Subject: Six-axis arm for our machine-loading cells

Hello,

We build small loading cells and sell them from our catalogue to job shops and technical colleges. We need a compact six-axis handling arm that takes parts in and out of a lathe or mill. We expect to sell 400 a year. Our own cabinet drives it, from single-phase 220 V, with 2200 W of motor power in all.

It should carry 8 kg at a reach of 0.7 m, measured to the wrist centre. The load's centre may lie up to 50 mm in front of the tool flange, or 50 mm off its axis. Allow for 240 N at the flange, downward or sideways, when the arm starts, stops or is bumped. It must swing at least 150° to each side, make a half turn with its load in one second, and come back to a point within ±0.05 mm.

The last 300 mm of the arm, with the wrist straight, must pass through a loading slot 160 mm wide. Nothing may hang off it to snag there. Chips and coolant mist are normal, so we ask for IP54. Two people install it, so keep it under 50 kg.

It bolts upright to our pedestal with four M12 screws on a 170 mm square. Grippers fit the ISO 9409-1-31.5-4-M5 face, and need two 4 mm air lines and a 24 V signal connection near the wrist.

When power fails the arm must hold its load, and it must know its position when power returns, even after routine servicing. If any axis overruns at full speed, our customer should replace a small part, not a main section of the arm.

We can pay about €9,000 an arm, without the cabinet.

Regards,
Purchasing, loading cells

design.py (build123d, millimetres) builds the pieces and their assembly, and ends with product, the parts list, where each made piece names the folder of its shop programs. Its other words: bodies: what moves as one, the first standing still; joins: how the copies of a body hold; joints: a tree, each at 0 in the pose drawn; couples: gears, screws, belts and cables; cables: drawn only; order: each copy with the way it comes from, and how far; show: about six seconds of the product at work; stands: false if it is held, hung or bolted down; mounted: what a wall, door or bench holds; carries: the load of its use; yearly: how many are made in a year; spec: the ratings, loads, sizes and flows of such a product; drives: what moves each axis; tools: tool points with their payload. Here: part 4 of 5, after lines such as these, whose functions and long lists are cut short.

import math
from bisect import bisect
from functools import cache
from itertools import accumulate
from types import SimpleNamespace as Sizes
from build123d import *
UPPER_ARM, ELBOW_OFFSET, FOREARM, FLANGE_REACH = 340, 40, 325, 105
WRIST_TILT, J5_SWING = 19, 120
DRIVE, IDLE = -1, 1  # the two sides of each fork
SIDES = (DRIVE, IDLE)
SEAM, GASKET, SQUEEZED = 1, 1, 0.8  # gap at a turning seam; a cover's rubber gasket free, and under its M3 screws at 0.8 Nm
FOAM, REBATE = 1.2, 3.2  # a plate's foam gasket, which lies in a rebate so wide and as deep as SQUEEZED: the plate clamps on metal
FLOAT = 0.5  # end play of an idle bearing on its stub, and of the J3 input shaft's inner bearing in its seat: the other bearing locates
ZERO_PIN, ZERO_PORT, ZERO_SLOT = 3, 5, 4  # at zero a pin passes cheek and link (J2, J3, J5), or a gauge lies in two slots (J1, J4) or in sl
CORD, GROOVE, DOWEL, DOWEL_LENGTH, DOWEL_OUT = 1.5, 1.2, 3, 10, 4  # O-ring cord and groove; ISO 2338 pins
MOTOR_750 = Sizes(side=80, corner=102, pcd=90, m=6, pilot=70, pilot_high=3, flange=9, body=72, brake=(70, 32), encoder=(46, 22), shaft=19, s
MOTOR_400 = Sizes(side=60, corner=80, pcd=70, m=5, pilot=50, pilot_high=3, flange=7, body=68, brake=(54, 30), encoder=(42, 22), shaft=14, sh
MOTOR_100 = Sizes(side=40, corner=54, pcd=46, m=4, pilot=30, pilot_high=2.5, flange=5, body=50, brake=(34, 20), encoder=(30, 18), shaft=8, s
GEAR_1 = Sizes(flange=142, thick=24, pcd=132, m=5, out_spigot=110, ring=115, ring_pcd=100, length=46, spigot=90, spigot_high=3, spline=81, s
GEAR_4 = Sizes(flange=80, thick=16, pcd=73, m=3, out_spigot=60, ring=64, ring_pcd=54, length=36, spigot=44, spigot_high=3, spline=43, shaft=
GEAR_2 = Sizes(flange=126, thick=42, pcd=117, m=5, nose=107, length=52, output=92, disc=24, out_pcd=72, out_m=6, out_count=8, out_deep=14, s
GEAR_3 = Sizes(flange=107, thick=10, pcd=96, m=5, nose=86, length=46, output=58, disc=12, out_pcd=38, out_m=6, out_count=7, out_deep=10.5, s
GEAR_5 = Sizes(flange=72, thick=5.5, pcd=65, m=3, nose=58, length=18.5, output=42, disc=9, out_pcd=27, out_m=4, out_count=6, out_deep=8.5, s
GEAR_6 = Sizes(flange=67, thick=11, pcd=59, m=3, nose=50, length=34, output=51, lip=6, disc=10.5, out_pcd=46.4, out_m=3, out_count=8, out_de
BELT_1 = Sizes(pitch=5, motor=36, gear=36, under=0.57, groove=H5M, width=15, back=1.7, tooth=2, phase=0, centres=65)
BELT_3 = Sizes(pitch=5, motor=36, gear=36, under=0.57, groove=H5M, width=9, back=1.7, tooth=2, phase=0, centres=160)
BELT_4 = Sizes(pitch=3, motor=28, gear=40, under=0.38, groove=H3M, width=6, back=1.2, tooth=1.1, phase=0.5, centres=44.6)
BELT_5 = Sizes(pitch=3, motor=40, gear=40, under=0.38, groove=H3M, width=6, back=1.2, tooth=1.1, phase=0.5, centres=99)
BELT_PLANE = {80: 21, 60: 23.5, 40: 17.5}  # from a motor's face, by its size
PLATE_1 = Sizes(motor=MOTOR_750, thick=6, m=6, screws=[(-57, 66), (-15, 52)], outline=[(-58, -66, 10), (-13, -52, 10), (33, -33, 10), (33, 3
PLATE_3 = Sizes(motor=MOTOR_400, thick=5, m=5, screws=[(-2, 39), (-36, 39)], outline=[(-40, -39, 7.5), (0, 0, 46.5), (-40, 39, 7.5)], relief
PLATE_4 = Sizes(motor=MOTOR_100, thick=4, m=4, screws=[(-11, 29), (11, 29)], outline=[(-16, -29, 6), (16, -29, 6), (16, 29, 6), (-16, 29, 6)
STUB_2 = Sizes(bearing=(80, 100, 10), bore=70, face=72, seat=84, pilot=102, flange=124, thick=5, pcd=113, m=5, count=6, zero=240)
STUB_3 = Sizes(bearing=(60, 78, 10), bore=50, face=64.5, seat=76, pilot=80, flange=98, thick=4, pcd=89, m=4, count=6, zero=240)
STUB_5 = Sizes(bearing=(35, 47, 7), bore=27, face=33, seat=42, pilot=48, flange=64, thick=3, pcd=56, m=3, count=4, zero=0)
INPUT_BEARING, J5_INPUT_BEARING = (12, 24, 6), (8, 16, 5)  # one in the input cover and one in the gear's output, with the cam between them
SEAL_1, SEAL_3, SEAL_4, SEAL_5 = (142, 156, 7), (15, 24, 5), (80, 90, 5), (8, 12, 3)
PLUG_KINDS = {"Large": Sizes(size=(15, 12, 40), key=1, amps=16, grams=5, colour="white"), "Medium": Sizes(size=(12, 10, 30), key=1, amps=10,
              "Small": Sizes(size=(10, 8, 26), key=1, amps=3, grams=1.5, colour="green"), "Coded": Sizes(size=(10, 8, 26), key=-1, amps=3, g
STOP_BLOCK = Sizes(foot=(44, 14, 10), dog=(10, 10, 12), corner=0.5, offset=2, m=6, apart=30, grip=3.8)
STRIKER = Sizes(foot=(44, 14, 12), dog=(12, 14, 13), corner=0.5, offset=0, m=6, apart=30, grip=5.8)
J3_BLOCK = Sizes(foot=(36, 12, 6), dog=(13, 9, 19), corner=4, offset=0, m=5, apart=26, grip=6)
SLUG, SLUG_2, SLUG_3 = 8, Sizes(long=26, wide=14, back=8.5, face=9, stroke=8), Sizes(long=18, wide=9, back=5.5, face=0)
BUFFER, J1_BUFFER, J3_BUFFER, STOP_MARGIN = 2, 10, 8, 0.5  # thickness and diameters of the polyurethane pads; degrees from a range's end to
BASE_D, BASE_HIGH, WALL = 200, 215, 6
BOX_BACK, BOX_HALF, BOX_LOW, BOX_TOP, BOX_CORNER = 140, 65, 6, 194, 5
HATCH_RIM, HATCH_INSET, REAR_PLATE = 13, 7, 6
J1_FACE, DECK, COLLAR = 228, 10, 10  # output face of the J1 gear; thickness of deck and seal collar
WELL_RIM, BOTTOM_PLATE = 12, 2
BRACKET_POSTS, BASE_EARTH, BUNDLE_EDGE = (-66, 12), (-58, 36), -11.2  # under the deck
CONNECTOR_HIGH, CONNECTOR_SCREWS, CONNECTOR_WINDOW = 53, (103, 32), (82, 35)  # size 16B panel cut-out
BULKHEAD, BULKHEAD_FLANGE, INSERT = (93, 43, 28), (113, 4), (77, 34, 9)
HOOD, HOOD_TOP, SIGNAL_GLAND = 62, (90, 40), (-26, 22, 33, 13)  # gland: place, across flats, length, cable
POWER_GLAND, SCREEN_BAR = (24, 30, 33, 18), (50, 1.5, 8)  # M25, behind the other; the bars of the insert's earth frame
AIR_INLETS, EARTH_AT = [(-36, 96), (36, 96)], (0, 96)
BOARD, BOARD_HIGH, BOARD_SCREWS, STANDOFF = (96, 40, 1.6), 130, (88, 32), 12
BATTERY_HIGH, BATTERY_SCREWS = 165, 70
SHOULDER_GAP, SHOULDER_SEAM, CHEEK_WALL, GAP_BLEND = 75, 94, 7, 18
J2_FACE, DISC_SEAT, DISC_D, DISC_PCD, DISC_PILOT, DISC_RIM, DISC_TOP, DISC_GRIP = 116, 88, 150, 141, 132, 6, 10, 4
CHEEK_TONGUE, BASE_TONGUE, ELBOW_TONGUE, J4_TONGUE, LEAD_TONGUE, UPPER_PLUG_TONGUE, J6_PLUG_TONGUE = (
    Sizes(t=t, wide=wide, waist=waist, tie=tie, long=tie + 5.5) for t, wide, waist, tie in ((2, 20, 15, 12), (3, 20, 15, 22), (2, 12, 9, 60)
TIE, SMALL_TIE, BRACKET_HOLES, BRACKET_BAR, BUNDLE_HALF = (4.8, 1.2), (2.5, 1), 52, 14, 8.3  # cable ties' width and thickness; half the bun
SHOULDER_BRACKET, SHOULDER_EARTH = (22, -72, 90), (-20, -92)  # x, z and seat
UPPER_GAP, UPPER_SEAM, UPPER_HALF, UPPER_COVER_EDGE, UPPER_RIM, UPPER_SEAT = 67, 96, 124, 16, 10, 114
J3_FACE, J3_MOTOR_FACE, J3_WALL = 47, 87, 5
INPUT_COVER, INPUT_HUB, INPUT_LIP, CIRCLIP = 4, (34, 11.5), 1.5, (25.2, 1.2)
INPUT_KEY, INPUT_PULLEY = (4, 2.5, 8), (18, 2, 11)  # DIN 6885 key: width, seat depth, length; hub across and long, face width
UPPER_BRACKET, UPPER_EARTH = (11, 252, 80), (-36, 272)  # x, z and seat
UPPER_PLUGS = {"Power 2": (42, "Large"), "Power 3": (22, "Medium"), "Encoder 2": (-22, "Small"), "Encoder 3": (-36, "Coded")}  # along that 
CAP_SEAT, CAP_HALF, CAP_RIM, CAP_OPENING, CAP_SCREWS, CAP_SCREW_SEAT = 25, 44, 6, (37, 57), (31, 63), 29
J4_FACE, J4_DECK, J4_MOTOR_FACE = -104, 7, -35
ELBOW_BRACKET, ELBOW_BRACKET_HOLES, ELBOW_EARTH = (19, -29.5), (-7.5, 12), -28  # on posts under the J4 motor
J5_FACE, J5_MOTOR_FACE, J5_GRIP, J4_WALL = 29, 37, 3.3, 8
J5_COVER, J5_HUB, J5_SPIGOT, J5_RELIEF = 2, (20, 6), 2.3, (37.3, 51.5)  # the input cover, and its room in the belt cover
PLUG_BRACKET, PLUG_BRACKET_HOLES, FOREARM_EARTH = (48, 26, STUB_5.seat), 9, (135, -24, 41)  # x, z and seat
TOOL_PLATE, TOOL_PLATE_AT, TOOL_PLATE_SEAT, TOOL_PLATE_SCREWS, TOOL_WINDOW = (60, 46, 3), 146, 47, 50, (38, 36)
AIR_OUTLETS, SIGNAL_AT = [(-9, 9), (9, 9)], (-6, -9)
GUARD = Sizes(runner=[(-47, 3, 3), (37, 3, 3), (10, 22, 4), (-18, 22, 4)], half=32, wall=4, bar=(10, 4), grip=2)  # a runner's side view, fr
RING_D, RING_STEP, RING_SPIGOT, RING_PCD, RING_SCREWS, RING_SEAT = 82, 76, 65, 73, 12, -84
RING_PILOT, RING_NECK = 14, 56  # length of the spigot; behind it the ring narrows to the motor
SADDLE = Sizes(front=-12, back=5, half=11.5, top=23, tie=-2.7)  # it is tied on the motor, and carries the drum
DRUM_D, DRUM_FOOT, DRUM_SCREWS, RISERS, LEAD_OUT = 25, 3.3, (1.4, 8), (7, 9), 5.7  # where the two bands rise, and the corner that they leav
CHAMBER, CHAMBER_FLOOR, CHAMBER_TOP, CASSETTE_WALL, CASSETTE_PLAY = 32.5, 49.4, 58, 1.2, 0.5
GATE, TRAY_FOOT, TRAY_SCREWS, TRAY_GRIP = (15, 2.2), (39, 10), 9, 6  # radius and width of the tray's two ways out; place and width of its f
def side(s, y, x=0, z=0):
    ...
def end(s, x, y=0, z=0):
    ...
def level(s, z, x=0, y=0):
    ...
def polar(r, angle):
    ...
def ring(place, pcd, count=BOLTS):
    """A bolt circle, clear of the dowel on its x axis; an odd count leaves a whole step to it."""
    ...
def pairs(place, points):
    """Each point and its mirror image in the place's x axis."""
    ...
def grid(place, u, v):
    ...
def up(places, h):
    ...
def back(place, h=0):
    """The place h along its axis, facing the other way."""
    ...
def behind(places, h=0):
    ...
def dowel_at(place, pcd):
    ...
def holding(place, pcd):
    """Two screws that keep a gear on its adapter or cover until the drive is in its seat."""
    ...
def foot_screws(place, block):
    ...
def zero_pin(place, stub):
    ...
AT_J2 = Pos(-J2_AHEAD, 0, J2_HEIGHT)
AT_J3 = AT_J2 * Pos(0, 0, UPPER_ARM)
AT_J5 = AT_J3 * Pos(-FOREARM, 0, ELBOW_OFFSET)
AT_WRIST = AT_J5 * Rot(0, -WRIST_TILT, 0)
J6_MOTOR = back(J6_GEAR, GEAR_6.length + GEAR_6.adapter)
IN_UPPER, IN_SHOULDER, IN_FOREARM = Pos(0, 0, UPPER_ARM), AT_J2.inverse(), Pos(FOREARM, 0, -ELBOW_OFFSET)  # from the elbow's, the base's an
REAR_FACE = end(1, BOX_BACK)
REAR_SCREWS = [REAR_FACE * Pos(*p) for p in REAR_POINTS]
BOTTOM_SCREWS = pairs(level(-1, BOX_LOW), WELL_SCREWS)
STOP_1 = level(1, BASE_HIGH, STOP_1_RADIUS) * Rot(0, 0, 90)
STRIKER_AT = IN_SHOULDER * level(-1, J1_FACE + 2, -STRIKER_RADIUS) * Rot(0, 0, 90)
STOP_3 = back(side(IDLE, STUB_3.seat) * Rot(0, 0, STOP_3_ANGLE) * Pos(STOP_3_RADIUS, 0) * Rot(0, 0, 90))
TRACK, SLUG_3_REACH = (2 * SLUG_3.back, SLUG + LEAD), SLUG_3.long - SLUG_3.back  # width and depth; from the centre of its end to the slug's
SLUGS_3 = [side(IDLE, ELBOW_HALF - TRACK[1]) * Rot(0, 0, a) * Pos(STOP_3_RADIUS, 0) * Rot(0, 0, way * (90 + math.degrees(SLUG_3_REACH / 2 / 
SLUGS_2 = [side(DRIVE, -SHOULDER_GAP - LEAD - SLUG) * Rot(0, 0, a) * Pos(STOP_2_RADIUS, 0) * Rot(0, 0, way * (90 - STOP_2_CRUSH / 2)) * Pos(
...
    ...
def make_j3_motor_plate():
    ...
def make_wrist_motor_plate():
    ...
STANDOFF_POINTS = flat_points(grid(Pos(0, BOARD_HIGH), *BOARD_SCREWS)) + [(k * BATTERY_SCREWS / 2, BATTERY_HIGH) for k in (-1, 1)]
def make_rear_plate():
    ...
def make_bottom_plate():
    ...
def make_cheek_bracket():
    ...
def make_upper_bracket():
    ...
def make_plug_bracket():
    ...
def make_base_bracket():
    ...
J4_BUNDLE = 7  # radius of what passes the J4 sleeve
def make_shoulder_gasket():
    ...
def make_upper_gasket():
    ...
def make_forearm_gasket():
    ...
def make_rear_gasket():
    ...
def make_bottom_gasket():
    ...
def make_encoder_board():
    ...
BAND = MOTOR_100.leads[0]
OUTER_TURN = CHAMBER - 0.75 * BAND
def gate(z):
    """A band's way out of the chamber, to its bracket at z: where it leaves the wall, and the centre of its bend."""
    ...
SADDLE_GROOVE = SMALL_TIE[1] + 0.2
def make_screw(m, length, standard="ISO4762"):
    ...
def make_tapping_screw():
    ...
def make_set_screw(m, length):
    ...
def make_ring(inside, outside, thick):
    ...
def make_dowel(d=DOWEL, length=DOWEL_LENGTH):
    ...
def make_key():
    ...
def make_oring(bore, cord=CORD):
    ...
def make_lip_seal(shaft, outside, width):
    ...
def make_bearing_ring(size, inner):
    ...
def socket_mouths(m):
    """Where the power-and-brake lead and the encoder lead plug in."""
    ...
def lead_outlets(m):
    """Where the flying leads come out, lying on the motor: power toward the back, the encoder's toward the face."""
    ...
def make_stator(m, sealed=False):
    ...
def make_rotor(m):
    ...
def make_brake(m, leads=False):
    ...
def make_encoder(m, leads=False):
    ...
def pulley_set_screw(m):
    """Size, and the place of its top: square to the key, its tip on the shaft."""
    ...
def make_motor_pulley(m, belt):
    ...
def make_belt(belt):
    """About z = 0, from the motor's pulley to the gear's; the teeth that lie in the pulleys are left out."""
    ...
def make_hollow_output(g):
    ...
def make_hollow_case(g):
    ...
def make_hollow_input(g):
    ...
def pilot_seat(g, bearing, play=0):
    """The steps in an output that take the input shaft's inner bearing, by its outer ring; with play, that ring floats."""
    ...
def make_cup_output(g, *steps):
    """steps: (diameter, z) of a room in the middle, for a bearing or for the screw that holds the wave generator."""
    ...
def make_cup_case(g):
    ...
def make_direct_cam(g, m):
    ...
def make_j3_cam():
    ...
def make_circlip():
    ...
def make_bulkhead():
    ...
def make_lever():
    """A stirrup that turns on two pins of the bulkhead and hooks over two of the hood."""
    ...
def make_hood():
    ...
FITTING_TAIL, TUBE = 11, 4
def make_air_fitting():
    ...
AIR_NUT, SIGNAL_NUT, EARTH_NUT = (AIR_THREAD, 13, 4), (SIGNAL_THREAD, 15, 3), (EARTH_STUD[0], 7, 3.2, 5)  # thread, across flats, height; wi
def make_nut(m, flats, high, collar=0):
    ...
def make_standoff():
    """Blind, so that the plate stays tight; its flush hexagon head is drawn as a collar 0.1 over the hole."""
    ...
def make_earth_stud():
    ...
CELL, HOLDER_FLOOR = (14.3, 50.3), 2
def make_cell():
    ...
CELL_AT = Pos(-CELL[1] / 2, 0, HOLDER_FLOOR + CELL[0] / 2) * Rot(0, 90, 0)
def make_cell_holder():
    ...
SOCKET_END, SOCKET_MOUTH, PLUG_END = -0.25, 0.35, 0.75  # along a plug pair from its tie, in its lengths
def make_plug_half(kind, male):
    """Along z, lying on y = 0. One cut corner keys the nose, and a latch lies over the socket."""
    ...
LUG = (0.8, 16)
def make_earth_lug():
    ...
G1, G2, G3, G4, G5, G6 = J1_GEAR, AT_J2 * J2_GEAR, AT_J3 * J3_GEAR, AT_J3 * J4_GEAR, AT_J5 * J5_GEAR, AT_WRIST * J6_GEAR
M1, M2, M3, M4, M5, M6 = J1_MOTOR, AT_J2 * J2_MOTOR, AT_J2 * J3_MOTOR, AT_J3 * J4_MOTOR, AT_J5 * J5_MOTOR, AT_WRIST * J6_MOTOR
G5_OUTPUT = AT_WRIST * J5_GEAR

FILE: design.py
IDLE_2, IDLE_3, IDLE_5 = (at * side(IDLE, s.face) for at, s in ((AT_J2, STUB_2), (AT_J3, STUB_3), (AT_J5, STUB_5)))
PROUD = (GASKET - SQUEEZED) / 2


def along(place, h):
    return place * Pos(0, 0, h)


def within(frame, places):
    return [frame * p for p in places]


def gasket_places(frame, seam):
    return [frame * side(DRIVE, seam - PROUD), frame * side(DRIVE, -seam - SQUEEZED - PROUD)]


def in_rebate(place):
    return along(place, -(FOAM + SQUEEZED) / 2)


REAR_OUTSIDE = along(REAR_FACE, REAR_PLATE)
CONNECTOR_AT = REAR_OUTSIDE * Pos(0, CONNECTOR_HIGH)
BOARD_AT = back(REAR_OUTSIDE * Pos(0, BOARD_HIGH), -STANDOFF)
HOLDER_AT = back(REAR_OUTSIDE * Pos(0, BATTERY_HIGH), -STANDOFF)
LUGS = [back(REAR_FACE * Pos(*EARTH_AT)) * Rot(0, 0, 90), BASE_EARTH_AT, AT_J2 * SHOULDER_EARTH_AT * Rot(0, 0, -90), AT_J2 * UPPER_EARTH_AT,
        AT_J3 * ELBOW_EARTH_AT, AT_J5 * FOREARM_EARTH_AT * Rot(0, 0, 25)]
TOOL_OUTSIDE = along(AT_J5 * TOOL_FACE, TOOL_PLATE[2])
AIR_PLACES = [REAR_OUTSIDE * Pos(*p) for p in AIR_INLETS] + [TOOL_OUTSIDE * Pos(*p) for p in AIR_OUTLETS]
SIGNAL_PLACE = TOOL_OUTSIDE * Pos(*SIGNAL_AT)
AIR_NUTS = behind(AIR_PLACES[:2], -REAR_PLATE) + behind(AIR_PLACES[2:], -TOOL_PLATE[2])
J4_SLEEVE_FACE = back(G4, -GEAR_4.spigot_high - SLEEVE_FLANGE)
J4_SLEEVE_SCREWS = ring(J4_SLEEVE_FACE, GEAR_4.sleeve_pcd, 4)
BASE_BRACKET_AT, FOREARM_BRACKET_AT = POST_FACE * Pos(BUNDLE_EDGE, 0), J4_SLEEVE_FACE * Pos(-J4_BUNDLE, 0)
STOP_PLACES = within(AT_J2, STOPS_2)
J1_BUFFERS = [STOP_1 * end(s, s * STOP_BLOCK.dog[0] / 2, STOP_BLOCK.offset, STOP_BLOCK.dog[2] - J1_BUFFER / 2 - 0.3) for s in SIDES]
J3_BUFFERS = [AT_J3 * place * end(1, SLUG_3_REACH, 0, SLUG / 2 + 0.2) for place in SLUGS_3]
TURNED = Rot(0, 0, 180)  # the J1 and J4 motors have their sockets toward their gears, where their leads have room
J1_PULLEY_AT = along(G1, GEAR_1.shaft_end - J1_PULLEY_PILOT)
J3_PULLEY_AT = along(G3, GEAR_3.length + BEARINGS_END + INPUT_PULLEY[1])
J4_PULLEY_AT, J5_PULLEY_AT = along(G4, GEAR_4.shaft_end - J4_PULLEY), along(G5, GEAR_5.shaft_end - J5_PULLEY)
DRUM_SCREW_PLACES = behind(pairs(AT_WRIST * SADDLE_AT, [DRUM_SCREWS]), -DRUM_FOOT)
END_WASHER = (5.3, 15, 1.2)  # ISO 7093
INPUT_BEARINGS = [along(G3, z - INPUT_BEARING[2]) for z in (GEAR_3.disc, GEAR_3.length + BEARINGS_END)]
J5_INPUT_BEARINGS = [along(G5, z - J5_INPUT_BEARING[2]) for z in (GEAR_5.disc, GEAR_5.length + J5_BEARING_END)]
DOWELS = [along(dowel_at(at, pcd)[0], -DOWEL_OUT) for at, pcd in ((G1, GEAR_1.pcd), (G2, GEAR_2.out_pcd), (G3, GEAR_3.out_pcd), (G4, GEAR_4.pcd), (G5_OUTPUT, GEAR_5.out_pcd), (G6, GEAR_6.out_pcd))]
DOWELS += [along(dowel_at(M2, GEAR_2.pcd)[0], DOWEL_OUT - DOWEL_LENGTH), along(dowel_at(G3, GEAR_3.pcd)[0], GEAR_3.length - GEAR_3.thick - DOWEL_OUT)]  # these two clock the J2 and J3 drives


def screws(m, length, body, places, standard="ISO4762"):
    return Sizes(m=m, length=length, body=body, places=places, standard=standard)


def stop_screws(at, b, length, body):
    return screws(b.m, length, body, foot_screws(along(at, b.grip - b.foot[2]), b))


def motor_screws(at, m, length, body):
    return screws(m.m, length, body, ring(back(at, -m.flange), m.pcd, 4))


def pulley_screw(at, m, body):
    (size, length), place = pulley_set_screw(m)
    return screws(size, length, body, [at * place], "ISO4026")


def flat_screws(at, places, shaft, length, body):
    """Set screws whose tips bear on the flats of a gear's input shaft."""
    return screws(3, length, body, [at * along(p, (shaft / 2 - FLAT + length) - math.hypot(p.position.X, p.position.Y)) for p in places], "ISO4026")


def stub_screws(at, s, length, body):
    return screws(s.m, length, body, ring(along(at, s.seat - s.face + s.thick), s.pcd, s.count))


def zero_screw(at, s, body):
    """It shuts the port for the zero pin."""
    return screws(ZERO_PORT, 5, body, zero_pin(along(at, s.seat - s.face + 5), s), "ISO4026")


def earth_screw(k, body):
    return screws(4, 8, body, [along(LUGS[k], LUG[0])])


def cover_screws(link, at, group, body):
    c = COVERS[link]
    return screws(3, c.lengths[group], body, [at * p for s in SIDES for p in cover_places(s, c.screws, c.seats)[group]])


# Screws at gears, motors and stops are grade 12.9, those in view with a zinc-flake coat. All go in with thread locker, which also seals those in through holes,
# and the machined flanges of gears, stubs, drive disc and J3 stop block get flange sealant; neither is drawn
SCREWS = {
    "Bottom plate screw": screws(4, 8, "base", up(BOTTOM_SCREWS, BOTTOM_PLATE), "ISO7380"),
    "Rear plate screw": screws(4, 12, "base", up(REAR_SCREWS, REAR_PLATE)),
    "Connector screw": screws(4, 10, "base", grid(along(CONNECTOR_AT, BULKHEAD_FLANGE[1]), *CONNECTOR_SCREWS)),
    "Board screw": screws(3, 6, "base", grid(along(BOARD_AT, BOARD[2]), *BOARD_SCREWS)),
    "Holder screw": screws(3, 6, "base", [HOLDER_AT * Pos(k * BATTERY_SCREWS / 2, 0, HOLDER_FLOOR) for k in (-1, 1)]),
    "Base earth screw": earth_screw(1, "base"),
    "Base bracket screw": screws(4, 10, "base", up(BRACKET_SCREWS, BASE_TONGUE.t)),
    "Zero block screw": screws(3, 12, "base", [along(ZERO_AT, ZERO_GRIP)]),
    "Base blanking screw": screws(4, 6, "base", [BASE_PLUG], "ISO7380"),
    "J1 stop screw": stop_screws(STOP_1, STOP_BLOCK, 14, "base"),
    "J1 case screw": screws(GEAR_1.m, 20, "base", ring(along(G1, GEAR_1.length + DECK), GEAR_1.ring_pcd)),
    "J1 motor screw": motor_screws(M1, MOTOR_750, 16, "base"),
    "J1 plate screw": screws(PLATE_1.m, 16, "base", pairs(back(M1), PLATE_1.screws)),
    "J1 set screw": pulley_screw(M1, MOTOR_750, "J1 rotor"),
    "J1 pulley screw": screws(3, 20, "J1 input", ring(along(J1_PULLEY_AT, J1_PULLEY), GEAR_1.pulley_pcd, 4)),
    "J1 output screw": screws(GEAR_1.m, 35, "shoulder", ring(along(G1, GEAR_1.thick), GEAR_1.pcd)),
    "J1 sleeve screw": screws(3, 8, "shoulder", ring(back(G1, -GEAR_1.spigot_high - SLEEVE_FLANGE), GEAR_1.sleeve_pcd, 4)),
    "Striker screw": stop_screws(AT_J2 * STRIKER_AT, STRIKER, 16, "shoulder"),
    "Shoulder blanking screw": screws(4, 6, "shoulder", [AT_J2 * SADDLE_PLUG], "ISO7380"),
    "J2 output screw": screws(GEAR_2.out_m, 16, "shoulder", ring(back(G2, -DISC_GRIP), GEAR_2.out_pcd, GEAR_2.out_count)),
    "J2 disc screw": screws(5, 16, "shoulder", ring(AT_J2 * side(DRIVE, DISC_SEAT + DISC_RIM), DISC_PCD)),
    "J2 stub screw": stub_screws(IDLE_2, STUB_2, 12, "shoulder"),
    "J2 zero screw": zero_screw(IDLE_2, STUB_2, "shoulder"),
    "Shoulder bracket screw": screws(3, 8, "shoulder", bracket_screws(along(AT_J2 * BRACKETS[0], CHEEK_TONGUE.t))),
    "Shoulder earth screw": earth_screw(2, "shoulder"),
    "Shoulder cover screw": cover_screws("shoulder", AT_J2, 0, "shoulder"),
    "Shoulder cover low screw": cover_screws("shoulder", AT_J2, 1, "shoulder"),
    "Shoulder cover side screw": cover_screws("shoulder", AT_J2, 2, "shoulder"),
    "J2 case screw": screws(GEAR_2.m, 60, "upper arm", ring(back(G2, GEAR_2.length - GEAR_2.thick), GEAR_2.pcd)),
    "J2 holding screw": screws(3, 10, "upper arm", holding(along(G2, GEAR_2.length + HOLDING_GRIP), GEAR_2.pcd)),
    "J2 motor screw": motor_screws(M2, MOTOR_750, 16, "upper arm"),
    "J2 cam screw": screws(MOTOR_750.end_m, 16, "J2 rotor", [along(M2, MOTOR_750.shaft_long + MOTOR_750.end_m / 2)]),
    "J2 stop screw": screws(5, 45, "upper arm", up(STOP_PLACES, STOP_GRIP)),
    "J3 case screw": screws(GEAR_3.m, 25, "upper arm", ring(along(G3, GEAR_3.length + INPUT_COVER), GEAR_3.pcd)),
    "J3 holding screw": screws(3, 10, "upper arm", holding(along(G3, GEAR_3.length + INPUT_COVER), GEAR_3.pcd)),
    "J3 motor screw": motor_screws(M3, MOTOR_400, 12, "upper arm"),
    "J3 plate screw": screws(PLATE_3.m, 14, "upper arm", pairs(along(M3, PLATE_3.thick), PLATE_3.screws)),
    "J3 set screw": pulley_screw(M3, MOTOR_400, "J3 rotor"),
    "J3 end screw": screws(5, 10, "J3 input", [along(J3_PULLEY_AT, J3_PULLEY_WEB + END_WASHER[2])], "ISO7380"),
    "J3 stub screw": stub_screws(IDLE_3, STUB_3, 12, "upper arm"),
    "J3 zero screw": zero_screw(IDLE_3, STUB_3, "upper arm"),
    "J3 stop screw": screws(J3_BLOCK.m, 14, "upper arm", foot_screws(back(AT_J3 * STOP_3, -J3_BLOCK.grip), J3_BLOCK)),
    "Upper bracket screw": screws(3, 8, "upper arm", bracket_screws(along(AT_J2 * BRACKETS[1], CHEEK_TONGUE.t)), "ISO7380"),
    "Upper earth screw": earth_screw(3, "upper arm"),
    "Upper cover screw": cover_screws("upper", AT_J2, 0, "upper arm"),
    "J3 output screw": screws(GEAR_3.out_m, 14, "elbow", ring(back(G3, -J3_WALL), GEAR_3.out_pcd, GEAR_3.out_count)),
    "J4 case screw": screws(GEAR_4.m, 14, "elbow", ring(along(G4, GEAR_4.length + J4_DECK), GEAR_4.ring_pcd)),
    "J4 motor screw": motor_screws(M4, MOTOR_100, 10, "elbow"),
    "J4 plate screw": screws(PLATE_4.m, 12, "elbow", pairs(back(M4), PLATE_4.screws)),
    "J4 set screw": pulley_screw(M4, MOTOR_100, "J4 rotor"),
    "J4 pulley screw": flat_screws(J4_PULLEY_AT, J4_SET_SCREWS, GEAR_4.shaft, 5, "J4 input"),
    "Elbow blanking screw": screws(4, 6, "elbow", within(AT_J3, ELBOW_PLUGS), "ISO7380"),
    "Elbow bracket screw": screws(3, 8, "elbow", within(AT_J3, up(ELBOW_BRACKET_SCREWS, ELBOW_TONGUE.t))),
    "Elbow earth screw": earth_screw(4, "elbow"),
    "Cap screw": screws(3, 10, "elbow", within(AT_J3, up(CAP_PLACES, CAP_SCREW_SEAT - CAP_SEAT))),
    "J4 output screw": screws(GEAR_4.m, 25, "forearm", ring(along(G4, GEAR_4.thick), GEAR_4.pcd)),
    "J4 sleeve screw": screws(3, 8, "forearm", J4_SLEEVE_SCREWS[::3]),
    "Forearm bracket screw": screws(3, 10, "forearm", up(J4_SLEEVE_SCREWS[1:3], J4_TONGUE.t)),
    "J5 case screw": screws(GEAR_5.m, 14, "forearm", ring(along(G5, GEAR_5.length + J5_COVER), GEAR_5.pcd)),
    "J5 motor screw": motor_screws(M5, MOTOR_100, 10, "forearm"),
    "J5 plate screw": screws(PLATE_4.m, 12, "forearm", pairs(along(M5, PLATE_4.thick), PLATE_4.screws)),
    "J5 set screw": pulley_screw(M5, MOTOR_100, "J5 rotor"),
    "J5 pulley screw": flat_screws(J5_PULLEY_AT, J5_SET_SCREWS, GEAR_5.shaft, 10, "J5 input"),
    "J5 stub screw": stub_screws(IDLE_5, STUB_5, 8, "forearm"),
    "J5 zero screw": zero_screw(IDLE_5, STUB_5, "forearm"),
    "Plug bracket screw": screws(3, 8, "forearm", within(AT_J5, up(PLUG_BRACKET_SCREWS, LEAD_TONGUE.t)), "ISO7380"),
    "Lead tray screw": screws(3, 12, "forearm", within(AT_J5, up(TRAY_HOLES, TRAY_GRIP))),
    "Forearm earth screw": earth_screw(5, "forearm"),
    "Tool plate screw": screws(3, 10, "forearm", within(AT_J5, up(TOOL_SCREWS, TOOL_PLATE[2] + GUARD.grip)), "ISO7380"),
    "Forearm cover screw": cover_screws("forearm", AT_J5, 0, "forearm"),
    "Forearm cover rear screw": cover_screws("forearm", AT_J5, 1, "forearm"),
    "J5 output screw": screws(GEAR_5.out_m, 10, "wrist", ring(back(G5_OUTPUT, -J5_GRIP), GEAR_5.out_pcd, GEAR_5.out_count)),
    "J6 ring screw": screws(3, 12, "wrist", ring(AT_WRIST * end(-1, RING_SEAT), RING_PCD, RING_SCREWS)),
    "J6 case screw": screws(GEAR_6.m, 30, "wrist", ring(along(G6, RING_RIM + RING_PILOT), GEAR_6.pcd)),
    "J6 motor screw": motor_screws(M6, MOTOR_100, 12, "wrist"),
    "J6 cam screw": screws(MOTOR_100.end_m, 8, "J6 rotor", [along(M6, MOTOR_100.shaft_long + MOTOR_100.end_m / 2)]),
    "Flange screw": screws(GEAR_6.out_m, 6, "flange", ring(back(G6, -TOOL_GRIP), GEAR_6.out_pcd, GEAR_6.out_count)),
}
MOTORS = [(M1, MOTOR_750), (M2, MOTOR_750), (M3, MOTOR_400), (M4, MOTOR_100), (M5, MOTOR_100), (M6, MOTOR_100)]
BELTS = {1: BELT_1, 3: BELT_3, 4: BELT_4, 5: BELT_5}


def pilot_ring(m):
    """Bore of the O-ring on a motor's pilot."""
    return m.pilot - 2 * CORD


def fitted(name):
    s = SCREWS[name]
    screw = make_set_screw(s.m, s.length) if s.standard == "ISO4026" else make_screw(s.m, s.length, s.standard)
    return [place * screw for place in s.places]


# ================================================================ Harness
# Supply: the cabinet (left out; 220 V single phase, 10 A) holds the six servo drivers and the two-channel stop circuit, which takes the torque off and drops the brakes.
#   Two screened cables come from it, each through a gland of its own: one of 18 mm for motors, brakes and earth, and one of 13 mm for encoders and tool.
#   Motor rails, 220 V three-phase from each driver, through the base connector. Its 10 A poles count as 8 A in so full an insert; 39 carry power and 23 signals, with an earthed row between:
#     J1, J2  750 W, 4.8 A, 14 A peak   two poles a phase, 16 A   Power 1, Power 2   4 x 0.75 mm2 + brake pair
#     J3      400 W, 2.8 A, 8.4 A peak  two poles a phase, 16 A   Power 3            4 x 0.5 mm2 + brake pair
#     J4..J6  100 W, 1.1 A, 3.3 A peak  one pole a phase, 8 A     Power 4, 5, 6      4 x 0.25 mm2 + brake pair
#   Brake rail, 24 V 2.2 A from the drivers' brake outputs: 0.45 A each at J1 and J2, 0.35 A at J3, 0.3 A each at J4..J6, on the pair in each power cable.
#   Encoder rail, 5 V 0.6 A, and six RS-485 pairs: Trunk to the encoder board, then Encoder 1..6 (twisted pairs of 0.14 mm2 for 5 V, data and backup), 0.1 A each.
#   Backup rail, 3.6 V 0.2 mA from the lithium cell: two leads to the board, and through its diode to every encoder. A second socket takes a spare cell while this one is changed.
#   Tool: 24 V 1 A and six signals on Tool signal to the forearm's socket; Air 1 and Air 2, 6 bar, from the rear plate to the forearm's fittings.
#   Earth: a 1.5 mm2 wire from the connector's earth screws to a lug of its own on rear plate, base, shoulder, upper arm, elbow and forearm (0.03 ohm at most).
#     The wrist is earthed by two cores and the screen of the J6 motor's power lead, which is all that is live in it; the plug joins them to the forearm's wire.
#   Screens: every power and encoder line has thin ETFE cores under a served copper screen and a PUR sheath, and every plug has a pole for the screen.
#     Those of the power lines run from the connector's screen bars to the motors' frames. Those of the encoder lines and the trunk run from the encoders' cases
#     to the board's chassis net, which its four screws join to the earthed rear plate. Power and encoder lines lie on opposite sides of the bundle, with the air tubes between.
#   The drivers limit and fuse every rail. The encoders are the only sensors; there is no fan.
# Every line is tied on both sides of each joint that it crosses, with the joint at mid-range, and branches off only behind a tie.
# It loops round J2 and J3 in the cheeks, and winds in the cassette at J5; through J1 and J4 it twists, as loose greased lines that fill half the bore at most.
# A loop in the base lets the rear plate come 100 mm back.
# The J2, J3 and J6 motors' flying leads are drawn in with their drives, and plugged on brackets behind the cable covers; the other motors have sockets behind a cover each.
# The harness comes crimped and tested. It is threaded with bare contacts, and the housings are clipped on after; those at the motors' sockets are undrawn
BEND, EARTH_WIRE, ENCODER_LINE, WRIST_LINE = 19, 2.5, 4, 4.5
# Each line of the bundle: diameter, colour, and its lane (across, through). The first eight pass J4.
LINES = {
    "Air 2": (TUBE, "light blue", (0, 0)), "Power 6": (WRIST_LINE, "orange", (4.1, -2.3)), "Power 5": (WRIST_LINE, "orange", (4.1, 2.3)), "Forearm earth": (EARTH_WIRE, "yellow", (1.1, 4.6)),
    "Encoder 6": (ENCODER_LINE, "green", (-2.4, 4)), "Encoder 5": (ENCODER_LINE, "green", (-4.7, 0.4)), "Tool signal": (3, "grey", (-3.5, -3.1)), "Air 1": (TUBE, "light blue", (0.1, -4.7)),
    "Power 4": (WRIST_LINE, "orange", (7.5, 5.5)), "Power 3": (5, "orange", (8.1, -5.3)), "Power 2": (6, "orange", (9.1, 0.3)), "Elbow earth": (EARTH_WIRE, "yellow", (3.3, -6)),
    "Encoder 4": (ENCODER_LINE, "green", (-7.2, -3)), "Encoder 3": (ENCODER_LINE, "green", (-6.6, 4.4)), "Encoder 2": (ENCODER_LINE, "green", (-8.9, 0.9)),
    "Upper earth": (EARTH_WIRE, "yellow", (-3.1, -6.1)), "Shoulder earth": (EARTH_WIRE, "yellow", (-5.8, -6.1)),
}
EARTHS = ["Shoulder earth", "Upper earth", "Elbow earth", "Forearm earth"]
PLUG_PITCH, PLUG_ROW, PLUG_HIGH, TRUNK_PLUG, CELL_PLUG, SPARE_PLUG = 13.5, 9, 4.5, (22, -8), (-26, -8), (-35, -8)  # on the encoder board
ENCODER_PLUGS = {k: ((3.5 - k) * PLUG_PITCH, PLUG_ROW) for k in range(1, 7)}
PAST_MOTOR, BASE_LOOP, ANNULUS, PAST_BRAKE = 50, -60, 27.5, 53.5  # where the lines pass the J1 motor, turn back in the base, and pass the J2 encoder and brake
J2_LOOP, J3_LOOP = 55, 43  # radii


def on_tongue(place, g):
    """Where a tie lies on a flat tongue that runs along the place's x axis: z along the tongue, y out of it."""
    return place * Pos(g.tie, 0, g.t) * Rot(0, 0, 90) * Rot(90, 0, 0)


def on_cheek_tongue(place, g, x=0):
    return AT_J2 * place * Pos(x, g.tie, g.t) * Rot(90, 0, 0)


def on_bent_tongue(place, g):
    return place * Pos(0, 0, g.tie) * Rot(0, 0, -90)

# The plug pairs of the flying leads: place, kind and link.
PLUGS = {**{name: (on_cheek_tongue(BRACKETS[1], UPPER_PLUG_TONGUE, x), kind, "upper arm") for name, (x, kind) in UPPER_PLUGS.items()},
         **{name: (on_tongue(AT_J5 * place, J6_PLUG_TONGUE), kind, "forearm") for (name, kind), place in zip((("Power 6", "Medium"), ("Encoder 6", "Small")), PLUG_BRACKETS)}}
PLUG_PLACES = {kind: [place for place, its, _ in PLUGS.values() if its == kind] for kind in PLUG_KINDS}


def at(body, frame, *points):
    return [(body, (frame * Pos(*p)).position) for p in points]


def plug(point):
    return (BOARD_AT * Pos(*point, BOARD[2] + PLUG_HIGH)).position


def pole(y, z):
    return (CONNECTOR_AT * Pos(y, z, -INSERT[2])).position


def lug_end(k, beyond=0):
    return (LUGS[k] * Pos(LUG[1] + beyond, 0, 2)).position


def at_lug(k, body, lead):
    return [(body, lug_end(k, lead)), (body, lug_end(k))]


def at_plug(name, face, lead):
    """The last corner, lead away from one end of a plug pair, and that end."""
    place, kind, body = PLUGS[name]
    _, high, long = PLUG_KINDS[kind].size
    return at(body, place, (0, high / 2, face * long + math.copysign(lead, face)), (0, high / 2, face * long))


def motor_end(k, kind, body, lead):
    """The last corner, lead away from a motor's socket, and the socket."""
    place, m = MOTORS[k - 1]
    mouth = socket_mouths(m)[kind == "Encoder"]
    return at(body, place * TURNED if k in (1, 4) else place, mouth + Vector(lead, 0, 0), mouth)


def coil(radii, heights, first, last):
    """Corners round the y axis, 45 degrees apart, while radius and y go from their first value to their second."""
    count = round(abs(last - first) / 45)
    between = lambda ends, k: ends[0] + (ends[1] - ends[0]) * k / count
    return [(x, between(heights, k), z) for k in range(count + 1) for x, z in [polar(between(radii, k), between((first, last), k))]]


# The bundle's middle line, corner by corner: up through J1 and round J2; up the arm to its tie; round J3 to the elbow's tie; through J4 to the forearm's.
TIED_1, TIED_2 = ((x, y + CHEEK_TONGUE.t + BUNDLE_HALF) for x, _, y in (SHOULDER_BRACKET, UPPER_BRACKET))
TIED_3 = (ELBOW_BRACKET[0] + 2, ELBOW_BRACKET[1] + J4_BUNDLE + 0.7)
LOWER_RUN = (at("base", TOP, (0, 0, 60), (0, 0, 128)) + at("shoulder", TOP, (0, 0, 257), (0, 58, 259))
             + at("shoulder", AT_J2, (*TIED_1, -100), (*TIED_1, -62), *coil((J2_LOOP, J2_LOOP), (103, 113), -22.5, 202.5), (-41, 113, -55), (3, 115, -50), (0, 116, -8)))
ARM_RUN = at("upper arm", AT_J2, (2, 21, 88), (4, 20, 120), (16, 47, 162), (*TIED_2, 204), (*TIED_2, 252))
J3_RUN = (at("upper arm", AT_J2 * IN_UPPER, (*TIED_2, -50), *coil((J3_LOOP, J3_LOOP), (94, 103), -22.5, 157.5), (-37, 106, -24), (3, 106, -9))
          + at("elbow", AT_J3, (0, 66, -2), (-16, 32, TIED_3[1]), (14, *TIED_3), (48, *TIED_3)))
J4_RUN = at("elbow", AT_J3, (44, 30, ELBOW_OFFSET), (-4, 0, ELBOW_OFFSET)) + at("forearm", AT_J5, (180, 0, 0), (174, 0, 0))
# The corners of the lines that branch off, and of the J2 and J3 motors' leads, each in its link's frame.
BRANCHES = {
    "Shoulder earth": [(18, 94, -61), (-15, 94, -66)], "Upper earth": [(10, 83, 278)],
    "Power 2": [(21, 92, 276), (22, 116, 304), (60, 116, 280)], "Power 3": [(17, 80, 288), (51, 95, 288), (48, 94, 262)], "Encoder 2": [(-6, 83, 291), (-35, 97, 259)], "Encoder 3": [(4, 94, 261), (-25, 83, 274)],
    "Elbow earth": [(40, 24, -27), (30, 16, -42)], "Power 4": [(37, 34, 5), (28, 28, 28)], "Encoder 4": [(56, 20, 6), (55, 20, 26)],
    "Power 6": [(164, 12, 8), (141, 32, 18)], "Encoder 6": [(165, -1, -6), (137, 29, -18)], "Power 5": [(151, 16, 4)], "Encoder 5": [(165, -1, -1), (146, 21, -3)], "Forearm earth": [(169, 0, -13)],
}
LEADS = {
    "Power 2": [(60, 40, 33), (53, 43, 128), (50, 68, 179)], "Encoder 2": [(56, 48, 3), (45, 18, 29), (-8, 10, 113), (-9, 59, 163), (-11, 81, 186)],
    "Power 3": [(57, 5, 121), (48, 59, 183)], "Encoder 3": [(1, 15, 136), (-7, 48, 164), (-11, 73, 184)],
}
BAND_PLANE, BAND_TURNS = (CHAMBER_FLOOR + CHAMBER_TOP) / 2, 3


def lane(run, across, through):
    """The line that keeps beside a run, mitred at its corners; across is x at the start."""
    points = [p for _, p in run]
    ways = [(q - p).normalized() for p, q in zip(points, points[1:])]
    u = (Vector(1, 0, 0) - ways[0] * ways[0].X).normalized()
    offset, out = u * across + ways[0].cross(u) * through, []
    for (body, p), before, after in zip(run, ways[:1] + ways, ways + ways[-1:]):
        mitre = before + after
        shift = offset - before * (offset.dot(mitre) / before.dot(mitre))
        out.append((body, p + shift))
        offset = shift - after * shift.dot(after)
    return out


def base_loop(name, y, z):
    """From the rear plate past the J1 motor to the front of the base, and round to y and z."""
    kind, number = name.split()
    if kind == "Encoder":
        start, s, high = plug(ENCODER_PLUGS[int(number)]), DRIVE, 62 + 4.5 * int(number)
        corners = [start, (114, start.Y, start.Z), (113, s * PAST_MOTOR, high)]
    else:
        start = (along(AIR_PLACES[int(number) - 1], -FITTING_TAIL).position if kind == "Air" else pole(32, 5.5 * (int(number) - 3.5)) if kind == "Power"
                 else pole(-32, 0 if kind == "Tool" else -4 - 3.4 * EARTHS.index(name)))
        s, high = math.copysign(1, start.Y), start.Z
        corners = [start, (start.X - 9, start.Y, high), (108, s * PAST_MOTOR, high)]
    return at("base", TOP, *corners, (BASE_LOOP, s * PAST_MOTOR, high), (BASE_LOOP, y, z))


def fan_angle(name):
    """The lines lie side by side round the J2 encoder, in the order of their lanes."""
    order = sorted((line for line in LINES if line != "Shoulder earth"), key=lambda line: LINES[line][2][0])
    widths, k = [LINES[line][0] + 0.3 for line in order], order.index(name)
    return math.degrees((sum(widths[:k]) - sum(widths[k + 1:])) / 2 / ANNULUS)


def route(name):
    """The corners of one line, from the rear plate to where it ends."""
    across, through = LINES[name][2]
    kind, k = name.split()[0], int(name[-1]) if name[-1].isdigit() else 0
    lower, upper, rise = lane(LOWER_RUN, across, through), lane(ARM_RUN + J3_RUN + J4_RUN, across, through), 76 - 1.8 * across
    arm = lambda *points: at("upper arm", AT_J2, *points)
    corners = base_loop(name, through, rise) + at("base", TOP, (across, through, rise))
    if name == "Shoulder earth":
        return corners + lower[1:5] + at("shoulder", AT_J2, *BRANCHES[name]) + at_lug(2, "shoulder", 6)
    fan = lambda r, y, share=1: (polar(r, 90 - fan_angle(name) * share)[0], y, polar(r, 90 - fan_angle(name) * share)[1])
    corners += lower[1:] + arm(fan(ANNULUS, 116), fan(ANNULUS, PAST_BRAKE), fan(58, PAST_BRAKE, 0.5)) + upper[:len(ARM_RUN)]
    if name == "Upper earth":
        return corners + arm(*BRANCHES[name]) + at_lug(3, "upper arm", 9)
    if name in UPPER_PLUGS:
        return corners + arm(*BRANCHES[name]) + at_plug(name, PLUG_END, 16)
    corners += upper[len(ARM_RUN):-len(J4_RUN)]
    if name == "Elbow earth":
        return corners[:-1] + at("elbow", AT_J3, *BRANCHES[name]) + at_lug(4, "elbow", 10)
    if k == 4:
        return corners + at("elbow", AT_J3, *BRANCHES[name]) + motor_end(4, kind, "elbow", 18 if kind == "Power" else 14)
    corners += upper[-len(J4_RUN):]
    if name == "Forearm earth":
        return corners + at("forearm", AT_J5, *BRANCHES[name]) + at_lug(5, "forearm", 12)
    if k == 5:
        return corners + at("forearm", AT_J5, *BRANCHES[name]) + motor_end(5, kind, "forearm", 22)
    if k == 6:
        return corners + at("forearm", AT_J5, *BRANCHES[name]) + at_plug(name, PLUG_END, 16)
    tail = along(AIR_PLACES[k + 1] if k else SIGNAL_PLACE, -FITTING_TAIL).position
    return corners + at("forearm", TOP, tail - Vector(0, 0, 36), tail)


def rounded(corners, radius=BEND):
    """Points and headings along a line through its corners, each rounded as widely as its two legs allow."""
    points = [p for _, p in corners]
    legs = [q - p for p, q in zip(points, points[1:])]
    halves = [0, *(math.tan(math.radians(a.get_angle(b)) / 2) for a, b in zip(legs, legs[1:])), 0]
    through = [(corners[0][0], points[0], legs[0])]
    for k in range(1, len(points) - 1):
        r = min(radius, *(0.98 * legs[j].length / max(halves[j] + halves[j + 1], 1e-6) for j in (k - 1, k)))
        a, b, reach = legs[k - 1].normalized(), legs[k].normalized(), r * halves[k]
        middle = [(points[k] + (b - a).normalized() * (math.hypot(r, reach) - r), a + b)] if halves[k] > 0.5 else []
        through += [(corners[k][0], p, heading) for p, heading in ([(points[k] - a * reach, a), *middle, (points[k] + b * reach, b)] if reach > 0.5 else [(points[k], a + b)])]
    return [*through, (corners[-1][0], points[-1], legs[-1])]


def wound(body, frame, centre, radii, first, last):
    """Points and headings of a band in the cassette, from one angle to another about a centre, while its radius eases from one value to the other."""
    count, turn, grow, through = math.ceil(abs(last - first) / 30), math.radians(last - first), radii[1] - radii[0], []
    for t in (k / count for k in range(1, count + 1)):
        r, spoke = radii[0] + grow * t * t * (3 - 2 * t), frame * Pos(centre.X, BAND_PLANE, centre.Y) * Rot(0, -first - (last - first) * t, 0)
        here = (spoke * Pos(r, 0, 0)).position
        through.append((body, here, (spoke * Pos(r + 6 * grow * t * (1 - t), 0, r * turn)).position - here))
    return through


def band(name):
    """A flat lead of the J6 motor: up the drum, round the chamber, out by its gate, and with a quarter turn onto its bracket."""
    e = name == "Encoder 6"
    x, z, mouth = RISERS[e], PLUG_BRACKET[1] * (-1 if e else 1), (J6_MOTOR * Pos(lead_outlets(MOTOR_100)[e])).position
    corner = RISERS[0] - BAND / 2 - LEAD_OUT
    corner = Vector(corner, math.sqrt((DRUM_D / 2 - LEAD_OUT) ** 2 - corner ** 2))
    leaves, inner, low = math.degrees(math.atan2(corner.Y, corner.X)), corner.length + x - corner.X, MOTOR_100.brake[0] / 2 + BAND / 2 + 0.2
    lying = [(mouth.X - 4, mouth.Y, 0), (x + 9, low, 0), (x, low, 0)] if e else [(x, mouth.Y, 0)]
    (first, _), (last, bend) = gate(-PLUG_BRACKET[1]), gate(z)
    outer, tie, flat = OUTER_TURN - RISERS[1] + x, PLUG_BRACKET[0] + LEAD_TONGUE.tie, PLUG_BRACKET[2] + LEAD_TONGUE.t + BAND / 2
    through = rounded(at("wrist", AT_WRIST, mouth, *lying, (x, BAND_PLANE, 0), (x, BAND_PLANE, corner.Y)), 3.1 * BAND) + wound("wrist", AT_WRIST, corner, (x - corner.X,) * 2, 0, leaves)
    through += wound("forearm", AT_J5, Vector(), (inner, outer), leaves + WRIST_TILT, first + 360 * BAND_TURNS)
    through += wound("forearm", AT_J5, Vector(), (outer, OUTER_TURN), first, last) + wound("forearm", AT_J5, bend, (GATE[0],) * 2, last + 180, 90)
    run = [(bend.X, BAND_PLANE, z), (tie - 27, BAND_PLANE, z), (tie - 7, flat, z), (tie + 4, flat, z)]
    return through + rounded(at("forearm", AT_J5, *run) + at_plug(name, SOCKET_END, 2.5))[1:]


def flying_lead(name):
    """A J2 or J3 motor's own lead, from its outlet to its socket."""
    kind, number = name.split()
    (place, m), e = MOTORS[int(number) - 1], kind == "Encoder"
    mouth = lead_outlets(m)[e]
    return rounded(at("upper arm", place, mouth, mouth + Vector(0, 0, 13 if e else -20)) + at("upper arm", AT_J2, *LEADS[name]) + at_plug(name, SOCKET_END, 16))


def laid(d, colour, through):
    return {"d": d, "finish": f"{colour} plastic", "through": [[body, [round(v, 2) for v in p], [round(v, 3) for v in heading.normalized()]] for body, p, heading in through]}


def cable(d, colour, corners):
    return laid(d, colour, rounded(corners))


def in_base(d, colour, *points):
    return cable(d, colour, [corner for p in points for corner in (p if isinstance(p, list) else at("base", TOP, p))])


def looped(a, b, x):
    """From a to b, both of which look toward -x."""
    return a, (x, a.Y, a.Z), (x, b.Y, b.Z), b


def to_j1_motor(kind):
    socket_end = motor_end(1, kind, "base", 0)[1:]
    return base_loop(f"{kind} 1", 0, socket_end[0][1].Z) + socket_end


CABLES = [cable(d, colour, route(name)) for name, (d, colour, _) in LINES.items()] + [laid(*LINES[name][:2], flying_lead(name)) for name in UPPER_PLUGS] + [
    *(laid(BAND, LINES[name][1], band(name)) for name in ("Power 6", "Encoder 6")),  # flat, 8 wide
    cable(6, "orange", to_j1_motor("Power")),  # Power 1
    cable(ENCODER_LINE, "green", to_j1_motor("Encoder")),  # Encoder 1
    in_base(5.5, "green", *looped(pole(18, 10), plug(TRUNK_PLUG), 110)),  # Trunk
    *(in_base(1.5, colour, *looped((HOLDER_AT * Pos(k * (CELL[1] / 2 + 1.5), 0, CELL[0])).position, plug(CELL_PLUG) + Vector(0, k, 0), 112 - k)) for k, colour in ((1, "red"), (-1, "black"))),  # Backup leads
    in_base(EARTH_WIRE, "yellow", lug_end(0), lug_end(0, EARTH_AT[1] - CONNECTOR_HIGH - INSERT[1] / 2 - LUG[1])),  # Rear plate earth
    in_base(EARTH_WIRE, "yellow", pole(26, 14), pole(26, 14) - Vector(10, 0, 0), (110, PAST_MOTOR, 82), (BASE_LOOP, PAST_MOTOR + 6, 82), (BASE_LOOP, 36, 112), (-22, 36, 112), at_lug(1, "base", 18)),  # Base earth
    *(in_base(d, "black", *((CONNECTOR_AT * Pos(x, 0, z)).position for z in (BULKHEAD_FLANGE[1], BULKHEAD[2] + HOOD + reach + 13))) for x, _, reach, d in (SIGNAL_GLAND, POWER_GLAND)),  # the starts of the cables to the cabinet
]

# The bundle's ties: place (z along the bundle, y out of its tongue), tongue and bracket
TIES = {"Base": (on_bent_tongue(BASE_BRACKET_AT, BASE_TONGUE), BASE_TONGUE, "Base bracket"), "Shoulder": (on_cheek_tongue(BRACKETS[0], CHEEK_TONGUE), CHEEK_TONGUE, "Cheek bracket"),
        "Upper": (on_cheek_tongue(BRACKETS[1], CHEEK_TONGUE), CHEEK_TONGUE, "Upper bracket"), "Elbow": (on_bent_tongue(AT_J3 * ELBOW_BRACKET_AT, ELBOW_TONGUE), ELBOW_TONGUE, "Elbow bracket"),
        "Forearm": (on_bent_tongue(FOREARM_BRACKET_AT, J4_TONGUE), J4_TONGUE, "Forearm bracket")}
# The J6 leads' ties, for power and encoder: on the motor (the first holds the drum's saddle too), and on the forearm, before each plug
WRIST_TIES = [along(M6, J6_MOTOR.position.X - SADDLE.tie), along(M6, lead_outlets(MOTOR_100)[1].Z + SMALL_TIE[0] / 2 + 0.6)]
LEAD_TIES = [on_tongue(AT_J5 * place, LEAD_TONGUE) for place in PLUG_BRACKETS]


def strap(held, size=TIE):
    """A cable tie, drawn tight round these circles, with its head under them."""
    (wide, thick), low = size, min(y - r for _, y, r in held)
    hull = list(dict.fromkeys(max(held, key=lambda c: Vector(c[:2]).dot(Vector(*polar(1, a))) + c[2]) for a in range(1, 360, 4)))
    with BuildPart() as part:
        extrude(outline(hull, -thick) - outline(hull), wide / 2, both=True)
        add(brick(-0.6 * wide, 0.6 * wide, low - thick / 2, low - 3.3 * thick, -0.7 * wide, 0.7 * wide))
    return part.part


def waist(g):
    return [(s * g.waist / 2, y, 0.02) for s in SIDES for y in (-g.t, 0)]


def make_tie(name):
    """Round its tongue and the lines that pass it."""
    place, g, _ = TIES[name]
    held = waist(g)
    for line, (d, *_) in LINES.items():
        points = [(place.inverse() * Pos(p)).position for _, p in route(line)]
        crossings = [p + (q - p) * (p.Z / (p.Z - q.Z)) for p, q in zip(points, points[1:]) if p.Z * q.Z < 0]
        held += [(c.X, c.Y, d / 2 + 0.1) for c in crossings if c.length < 26][:1]
    return strap(held)


def make_plug_tie(kind):
    wide, high, _ = PLUG_KINDS[kind].size
    return strap(waist(UPPER_PLUG_TONGUE) + [(s * wide / 2, y, 0.02) for s in SIDES for y in (0, high)])


def make_lead_tie():
    return strap(waist(LEAD_TONGUE) + [(s * (MOTOR_100.band - BAND) / 2, BAND / 2, BAND / 2 + 0.1) for s in SIDES])


def make_wrist_tie(k):
    m = MOTOR_100
    held = [(lead_outlets(m)[1].X, s * (m.band - BAND) / 2, BAND / 2 + 0.1) if k else (SADDLE.top - SADDLE_GROOVE, s * SADDLE.half, 0.02) for s in SIDES]
    return strap([(0, 0, (m.brake, m.encoder)[k][0] / 2), *held], SMALL_TIE)


if __name__ == "__main__":
    large_rotor = make_rotor(MOTOR_750)
    small_stator, small_rotor, small_brake, small_encoder = make_stator(MOTOR_100), make_rotor(MOTOR_100), make_brake(MOTOR_100), make_encoder(MOTOR_100)
    wrist_motor_plate, plug_bracket = make_wrist_motor_plate(), make_plug_bracket()
    stop_collar, stop_sleeve, j1_buffer, j3_buffer = make_stop_collar(), make_stop_sleeve(), make_j1_buffer(), make_j3_buffer()
    j2_slug, j3_slug = make_j2_slug(), make_j3_slug()
    sockets, plugs = ({kind: make_plug_half(kind, male) for kind in PLUG_KINDS} for male in (False, True))
    plug_ties, lead_tie, tapping_screw = {kind: make_plug_tie(kind) for kind in PLUG_KINDS}, make_lead_tie(), make_tapping_screw()
    j5_inner_ring, j5_outer_ring = make_bearing_ring(J5_INPUT_BEARING, True), make_bearing_ring(J5_INPUT_BEARING, False)
    shoulder_gasket, upper_gasket, forearm_gasket = make_shoulder_gasket(), make_upper_gasket(), make_forearm_gasket()
    dowel, key, lever, air_fitting, standoff = make_dowel(), make_key(), make_lever(), make_air_fitting(), make_standoff()
    air_nut, earth_lug = make_nut(*AIR_NUT), make_earth_lug()
    input_inner_ring, input_outer_ring = make_bearing_ring(INPUT_BEARING, True), make_bearing_ring(INPUT_BEARING, False)
    assembly = Compound(children=[
        Location() * make_base(),  # Base-1
        level(-1, BOX_LOW) * make_bottom_plate(),  # Bottom plate-1
        in_rebate(level(-1, BOX_LOW)) * make_bottom_gasket(),  # Bottom gasket-1
        in_rebate(REAR_FACE) * make_rear_gasket(),  # Rear gasket-1
        REAR_FACE * make_rear_plate(),  # Rear plate-1
        CONNECTOR_AT * make_bulkhead(),  # Connector bulkhead-1
        CONNECTOR_AT * make_hood(),  # Connector hood-1
        *[CONNECTOR_AT * Rot(0, 0, a) * lever for a in (0, 180)],  # Connector lever
        *[back(REAR_OUTSIDE * Pos(*p)) * standoff for p in STANDOFF_POINTS],  # Standoff
        BOARD_AT * make_encoder_board(),  # Encoder board-1
        HOLDER_AT * make_cell_holder(),  # Cell holder-1
        HOLDER_AT * CELL_AT * make_cell(),  # Backup cell-1
        along(LUGS[0], -REAR_PLATE) * make_earth_stud(),  # Earth stud-1
        along(LUGS[0], LUG[0]) * make_nut(*EARTH_NUT),  # Earth nut-1
        *[place * earth_lug for place in LUGS],  # Earth lug
        *[place * air_nut for place in AIR_NUTS],  # Air fitting nut
        BASE_BRACKET_AT * make_base_bracket(),  # Base bracket-1
        TIES["Base"][0] * make_tie("Base"),  # Base tie-1
        *[place * air_fitting for place in AIR_PLACES],  # Air fitting
        ZERO_AT * make_zero_block(),  # Zero block-1
        STOP_1 * make_stop_block(),  # Stop block-1
        *[place * j1_buffer for place in J1_BUFFERS],  # J1 buffer
        AT_J2 * STRIKER_AT * make_stop_striker(),  # Stop striker-1
        *[AT_J2 * place * j2_slug for place in SLUGS_2],  # J2 slug
        *[place * stop_collar for place in STOP_PLACES],  # Stop collar
        *[place * stop_sleeve for place in STOP_PLACES],  # Stop sleeve
        *[place * dowel for place in DOWELS],  # Dowel

        level(-1, BASE_HIGH - 1) * make_lip_seal(*SEAL_1),  # J1 lip seal-1
        G1 * make_hollow_case(GEAR_1),  # J1 gear case-1
        G1 * make_hollow_output(GEAR_1),  # J1 flexspline-1
        G1 * make_hollow_input(GEAR_1),  # J1 wave generator-1
        along(G1, GROOVE / 2) * make_oring(GEAR_1.oring),  # J1 O-ring-1
        along(G1, -GEAR_1.spigot_high) * make_j1_sleeve(),  # J1 sleeve-1
        J1_PULLEY_AT * make_j1_gear_pulley(),  # J1 gear pulley-1
        M1 * make_j1_motor_plate(),  # J1 motor plate-1
        M1 * make_stator(MOTOR_750),  # J1 stator-1
        M1 * large_rotor,  # J1 rotor-1
        M1 * TURNED * make_brake(MOTOR_750),  # J1 brake-1
        M1 * TURNED * make_encoder(MOTOR_750),  # J1 encoder-1
        M1 * make_motor_pulley(MOTOR_750, BELT_1),  # J1 motor pulley-1
        along(M1, BELT_PLANE[MOTOR_750.side]) * make_belt(BELT_1),  # J1 belt-1

        AT_J2 * make_shoulder(),  # Shoulder-1
        AT_J2 * make_shoulder_drive_cover(),  # Shoulder drive cover-1
        AT_J2 * make_shoulder_cable_cover(),  # Shoulder cable cover-1
        *[place * shoulder_gasket for place in gasket_places(AT_J2, SHOULDER_SEAM)],  # Shoulder gasket
        AT_J2 * BRACKETS[0] * make_cheek_bracket(),  # Cheek bracket-1
        AT_J2 * BRACKETS[1] * make_upper_bracket(),  # Upper bracket-1
        TIES["Shoulder"][0] * make_tie("Shoulder"),  # Shoulder tie-1
        TIES["Upper"][0] * make_tie("Upper"),  # Upper tie-1
        *[place * sockets["Large"] for place in PLUG_PLACES["Large"]],  # Large socket
        *[place * plugs["Large"] for place in PLUG_PLACES["Large"]],  # Large plug
        *[place * plug_ties["Large"] for place in PLUG_PLACES["Large"]],  # Large plug tie
        *[place * sockets["Medium"] for place in PLUG_PLACES["Medium"]],  # Medium socket
        *[place * plugs["Medium"] for place in PLUG_PLACES["Medium"]],  # Medium plug
        *[place * plug_ties["Medium"] for place in PLUG_PLACES["Medium"]],  # Medium plug tie
        *[place * sockets["Small"] for place in PLUG_PLACES["Small"]],  # Small socket
        *[place * plugs["Small"] for place in PLUG_PLACES["Small"]],  # Small plug
        *[place * plug_ties["Small"] for place in PLUG_PLACES["Small"]],  # Small plug tie
        *[place * sockets["Coded"] for place in PLUG_PLACES["Coded"]],  # Coded socket
        *[place * plugs["Coded"] for place in PLUG_PLACES["Coded"]],  # Coded plug
        *[place * plug_ties["Coded"] for place in PLUG_PLACES["Coded"]],  # Coded plug tie
        G2 * make_j2_drive_disc(),  # J2 drive disc-1
        G2 * make_cup_case(GEAR_2),  # J2 gear case-1
        G2 * make_cup_output(GEAR_2, (34, 15)),  # J2 flexspline-1
        G2 * make_direct_cam(GEAR_2, MOTOR_750),  # J2 wave generator-1
        along(G2, GEAR_2.length - GROOVE / 2) * make_oring(GEAR_2.oring),  # J2 O-ring-1
        along(G2, GEAR_2.length) * make_j2_adapter(),  # J2 adapter-1
        M2 * make_stator(MOTOR_750, True),  # J2 stator-1
        along(M2, MOTOR_750.pilot_high - MOTOR_750.seal[2]) * make_lip_seal(*MOTOR_750.seal),  # J2 shaft seal-1
        along(M2, MOTOR_750.pilot_high + GROOVE / 2) * make_oring(pilot_ring(MOTOR_750)),  # J2 pilot O-ring-1
        M2 * large_rotor,  # J2 rotor-1
        M2 * make_brake(MOTOR_750, True),  # J2 brake-1
        M2 * make_encoder(MOTOR_750, True),  # J2 encoder-1
        IDLE_2 * make_j2_stub(),  # J2 stub-1
        back(IDLE_2) * make_bearing_ring(STUB_2.bearing, True),  # J2 bearing inner ring-1
        back(IDLE_2) * make_bearing_ring(STUB_2.bearing, False),  # J2 bearing outer ring-1

        AT_J2 * make_upper_arm(),  # Upper arm-1
        AT_J2 * make_upper_belt_cover(),  # Upper belt cover-1
        AT_J2 * make_upper_cable_cover(),  # Upper cable cover-1
        *[place * upper_gasket for place in gasket_places(AT_J2, UPPER_SEAM)],  # Upper gasket
        G3 * make_cup_case(GEAR_3),  # J3 gear case-1
        G3 * make_cup_output(GEAR_3, *pilot_seat(GEAR_3, INPUT_BEARING, FLOAT)),  # J3 flexspline-1
        G3 * make_j3_cam(),  # J3 wave generator-1
        along(G3, GEAR_3.length - GROOVE / 2) * make_oring(GEAR_3.oring),  # J3 O-ring-1
        along(G3, GEAR_3.length) * make_j3_input_cover(),  # J3 input cover-1
        G3 * make_j3_input_shaft(),  # J3 input shaft-1
        *[G3 * place * key for place in key_seats()],  # Key
        *[place * input_inner_ring for place in INPUT_BEARINGS],  # Input bearing inner ring
        *[place * input_outer_ring for place in INPUT_BEARINGS],  # Input bearing outer ring
        along(INPUT_BEARINGS[1], -CIRCLIP[1]) * make_circlip(),  # Circlip-1
        back(G3, GEAR_3.length + SEAL_3[2] - 2.5) * make_lip_seal(*SEAL_3),  # J3 lip seal-1
        J3_PULLEY_AT * make_j3_gear_pulley(),  # J3 gear pulley-1
        along(J3_PULLEY_AT, J3_PULLEY_WEB) * make_ring(*END_WASHER),  # End washer-1
        M3 * make_j3_motor_plate(),  # J3 motor plate-1
        M3 * make_stator(MOTOR_400),  # J3 stator-1
        M3 * make_rotor(MOTOR_400),  # J3 rotor-1
        M3 * make_brake(MOTOR_400, True),  # J3 brake-1
        M3 * make_encoder(MOTOR_400, True),  # J3 encoder-1
        M3 * make_motor_pulley(MOTOR_400, BELT_3),  # J3 motor pulley-1
        along(M3, BELT_PLANE[MOTOR_400.side]) * make_belt(BELT_3),  # J3 belt-1
        IDLE_3 * make_j3_stub(),  # J3 stub-1
        AT_J3 * STOP_3 * make_j3_stop_block(),  # J3 stop block-1
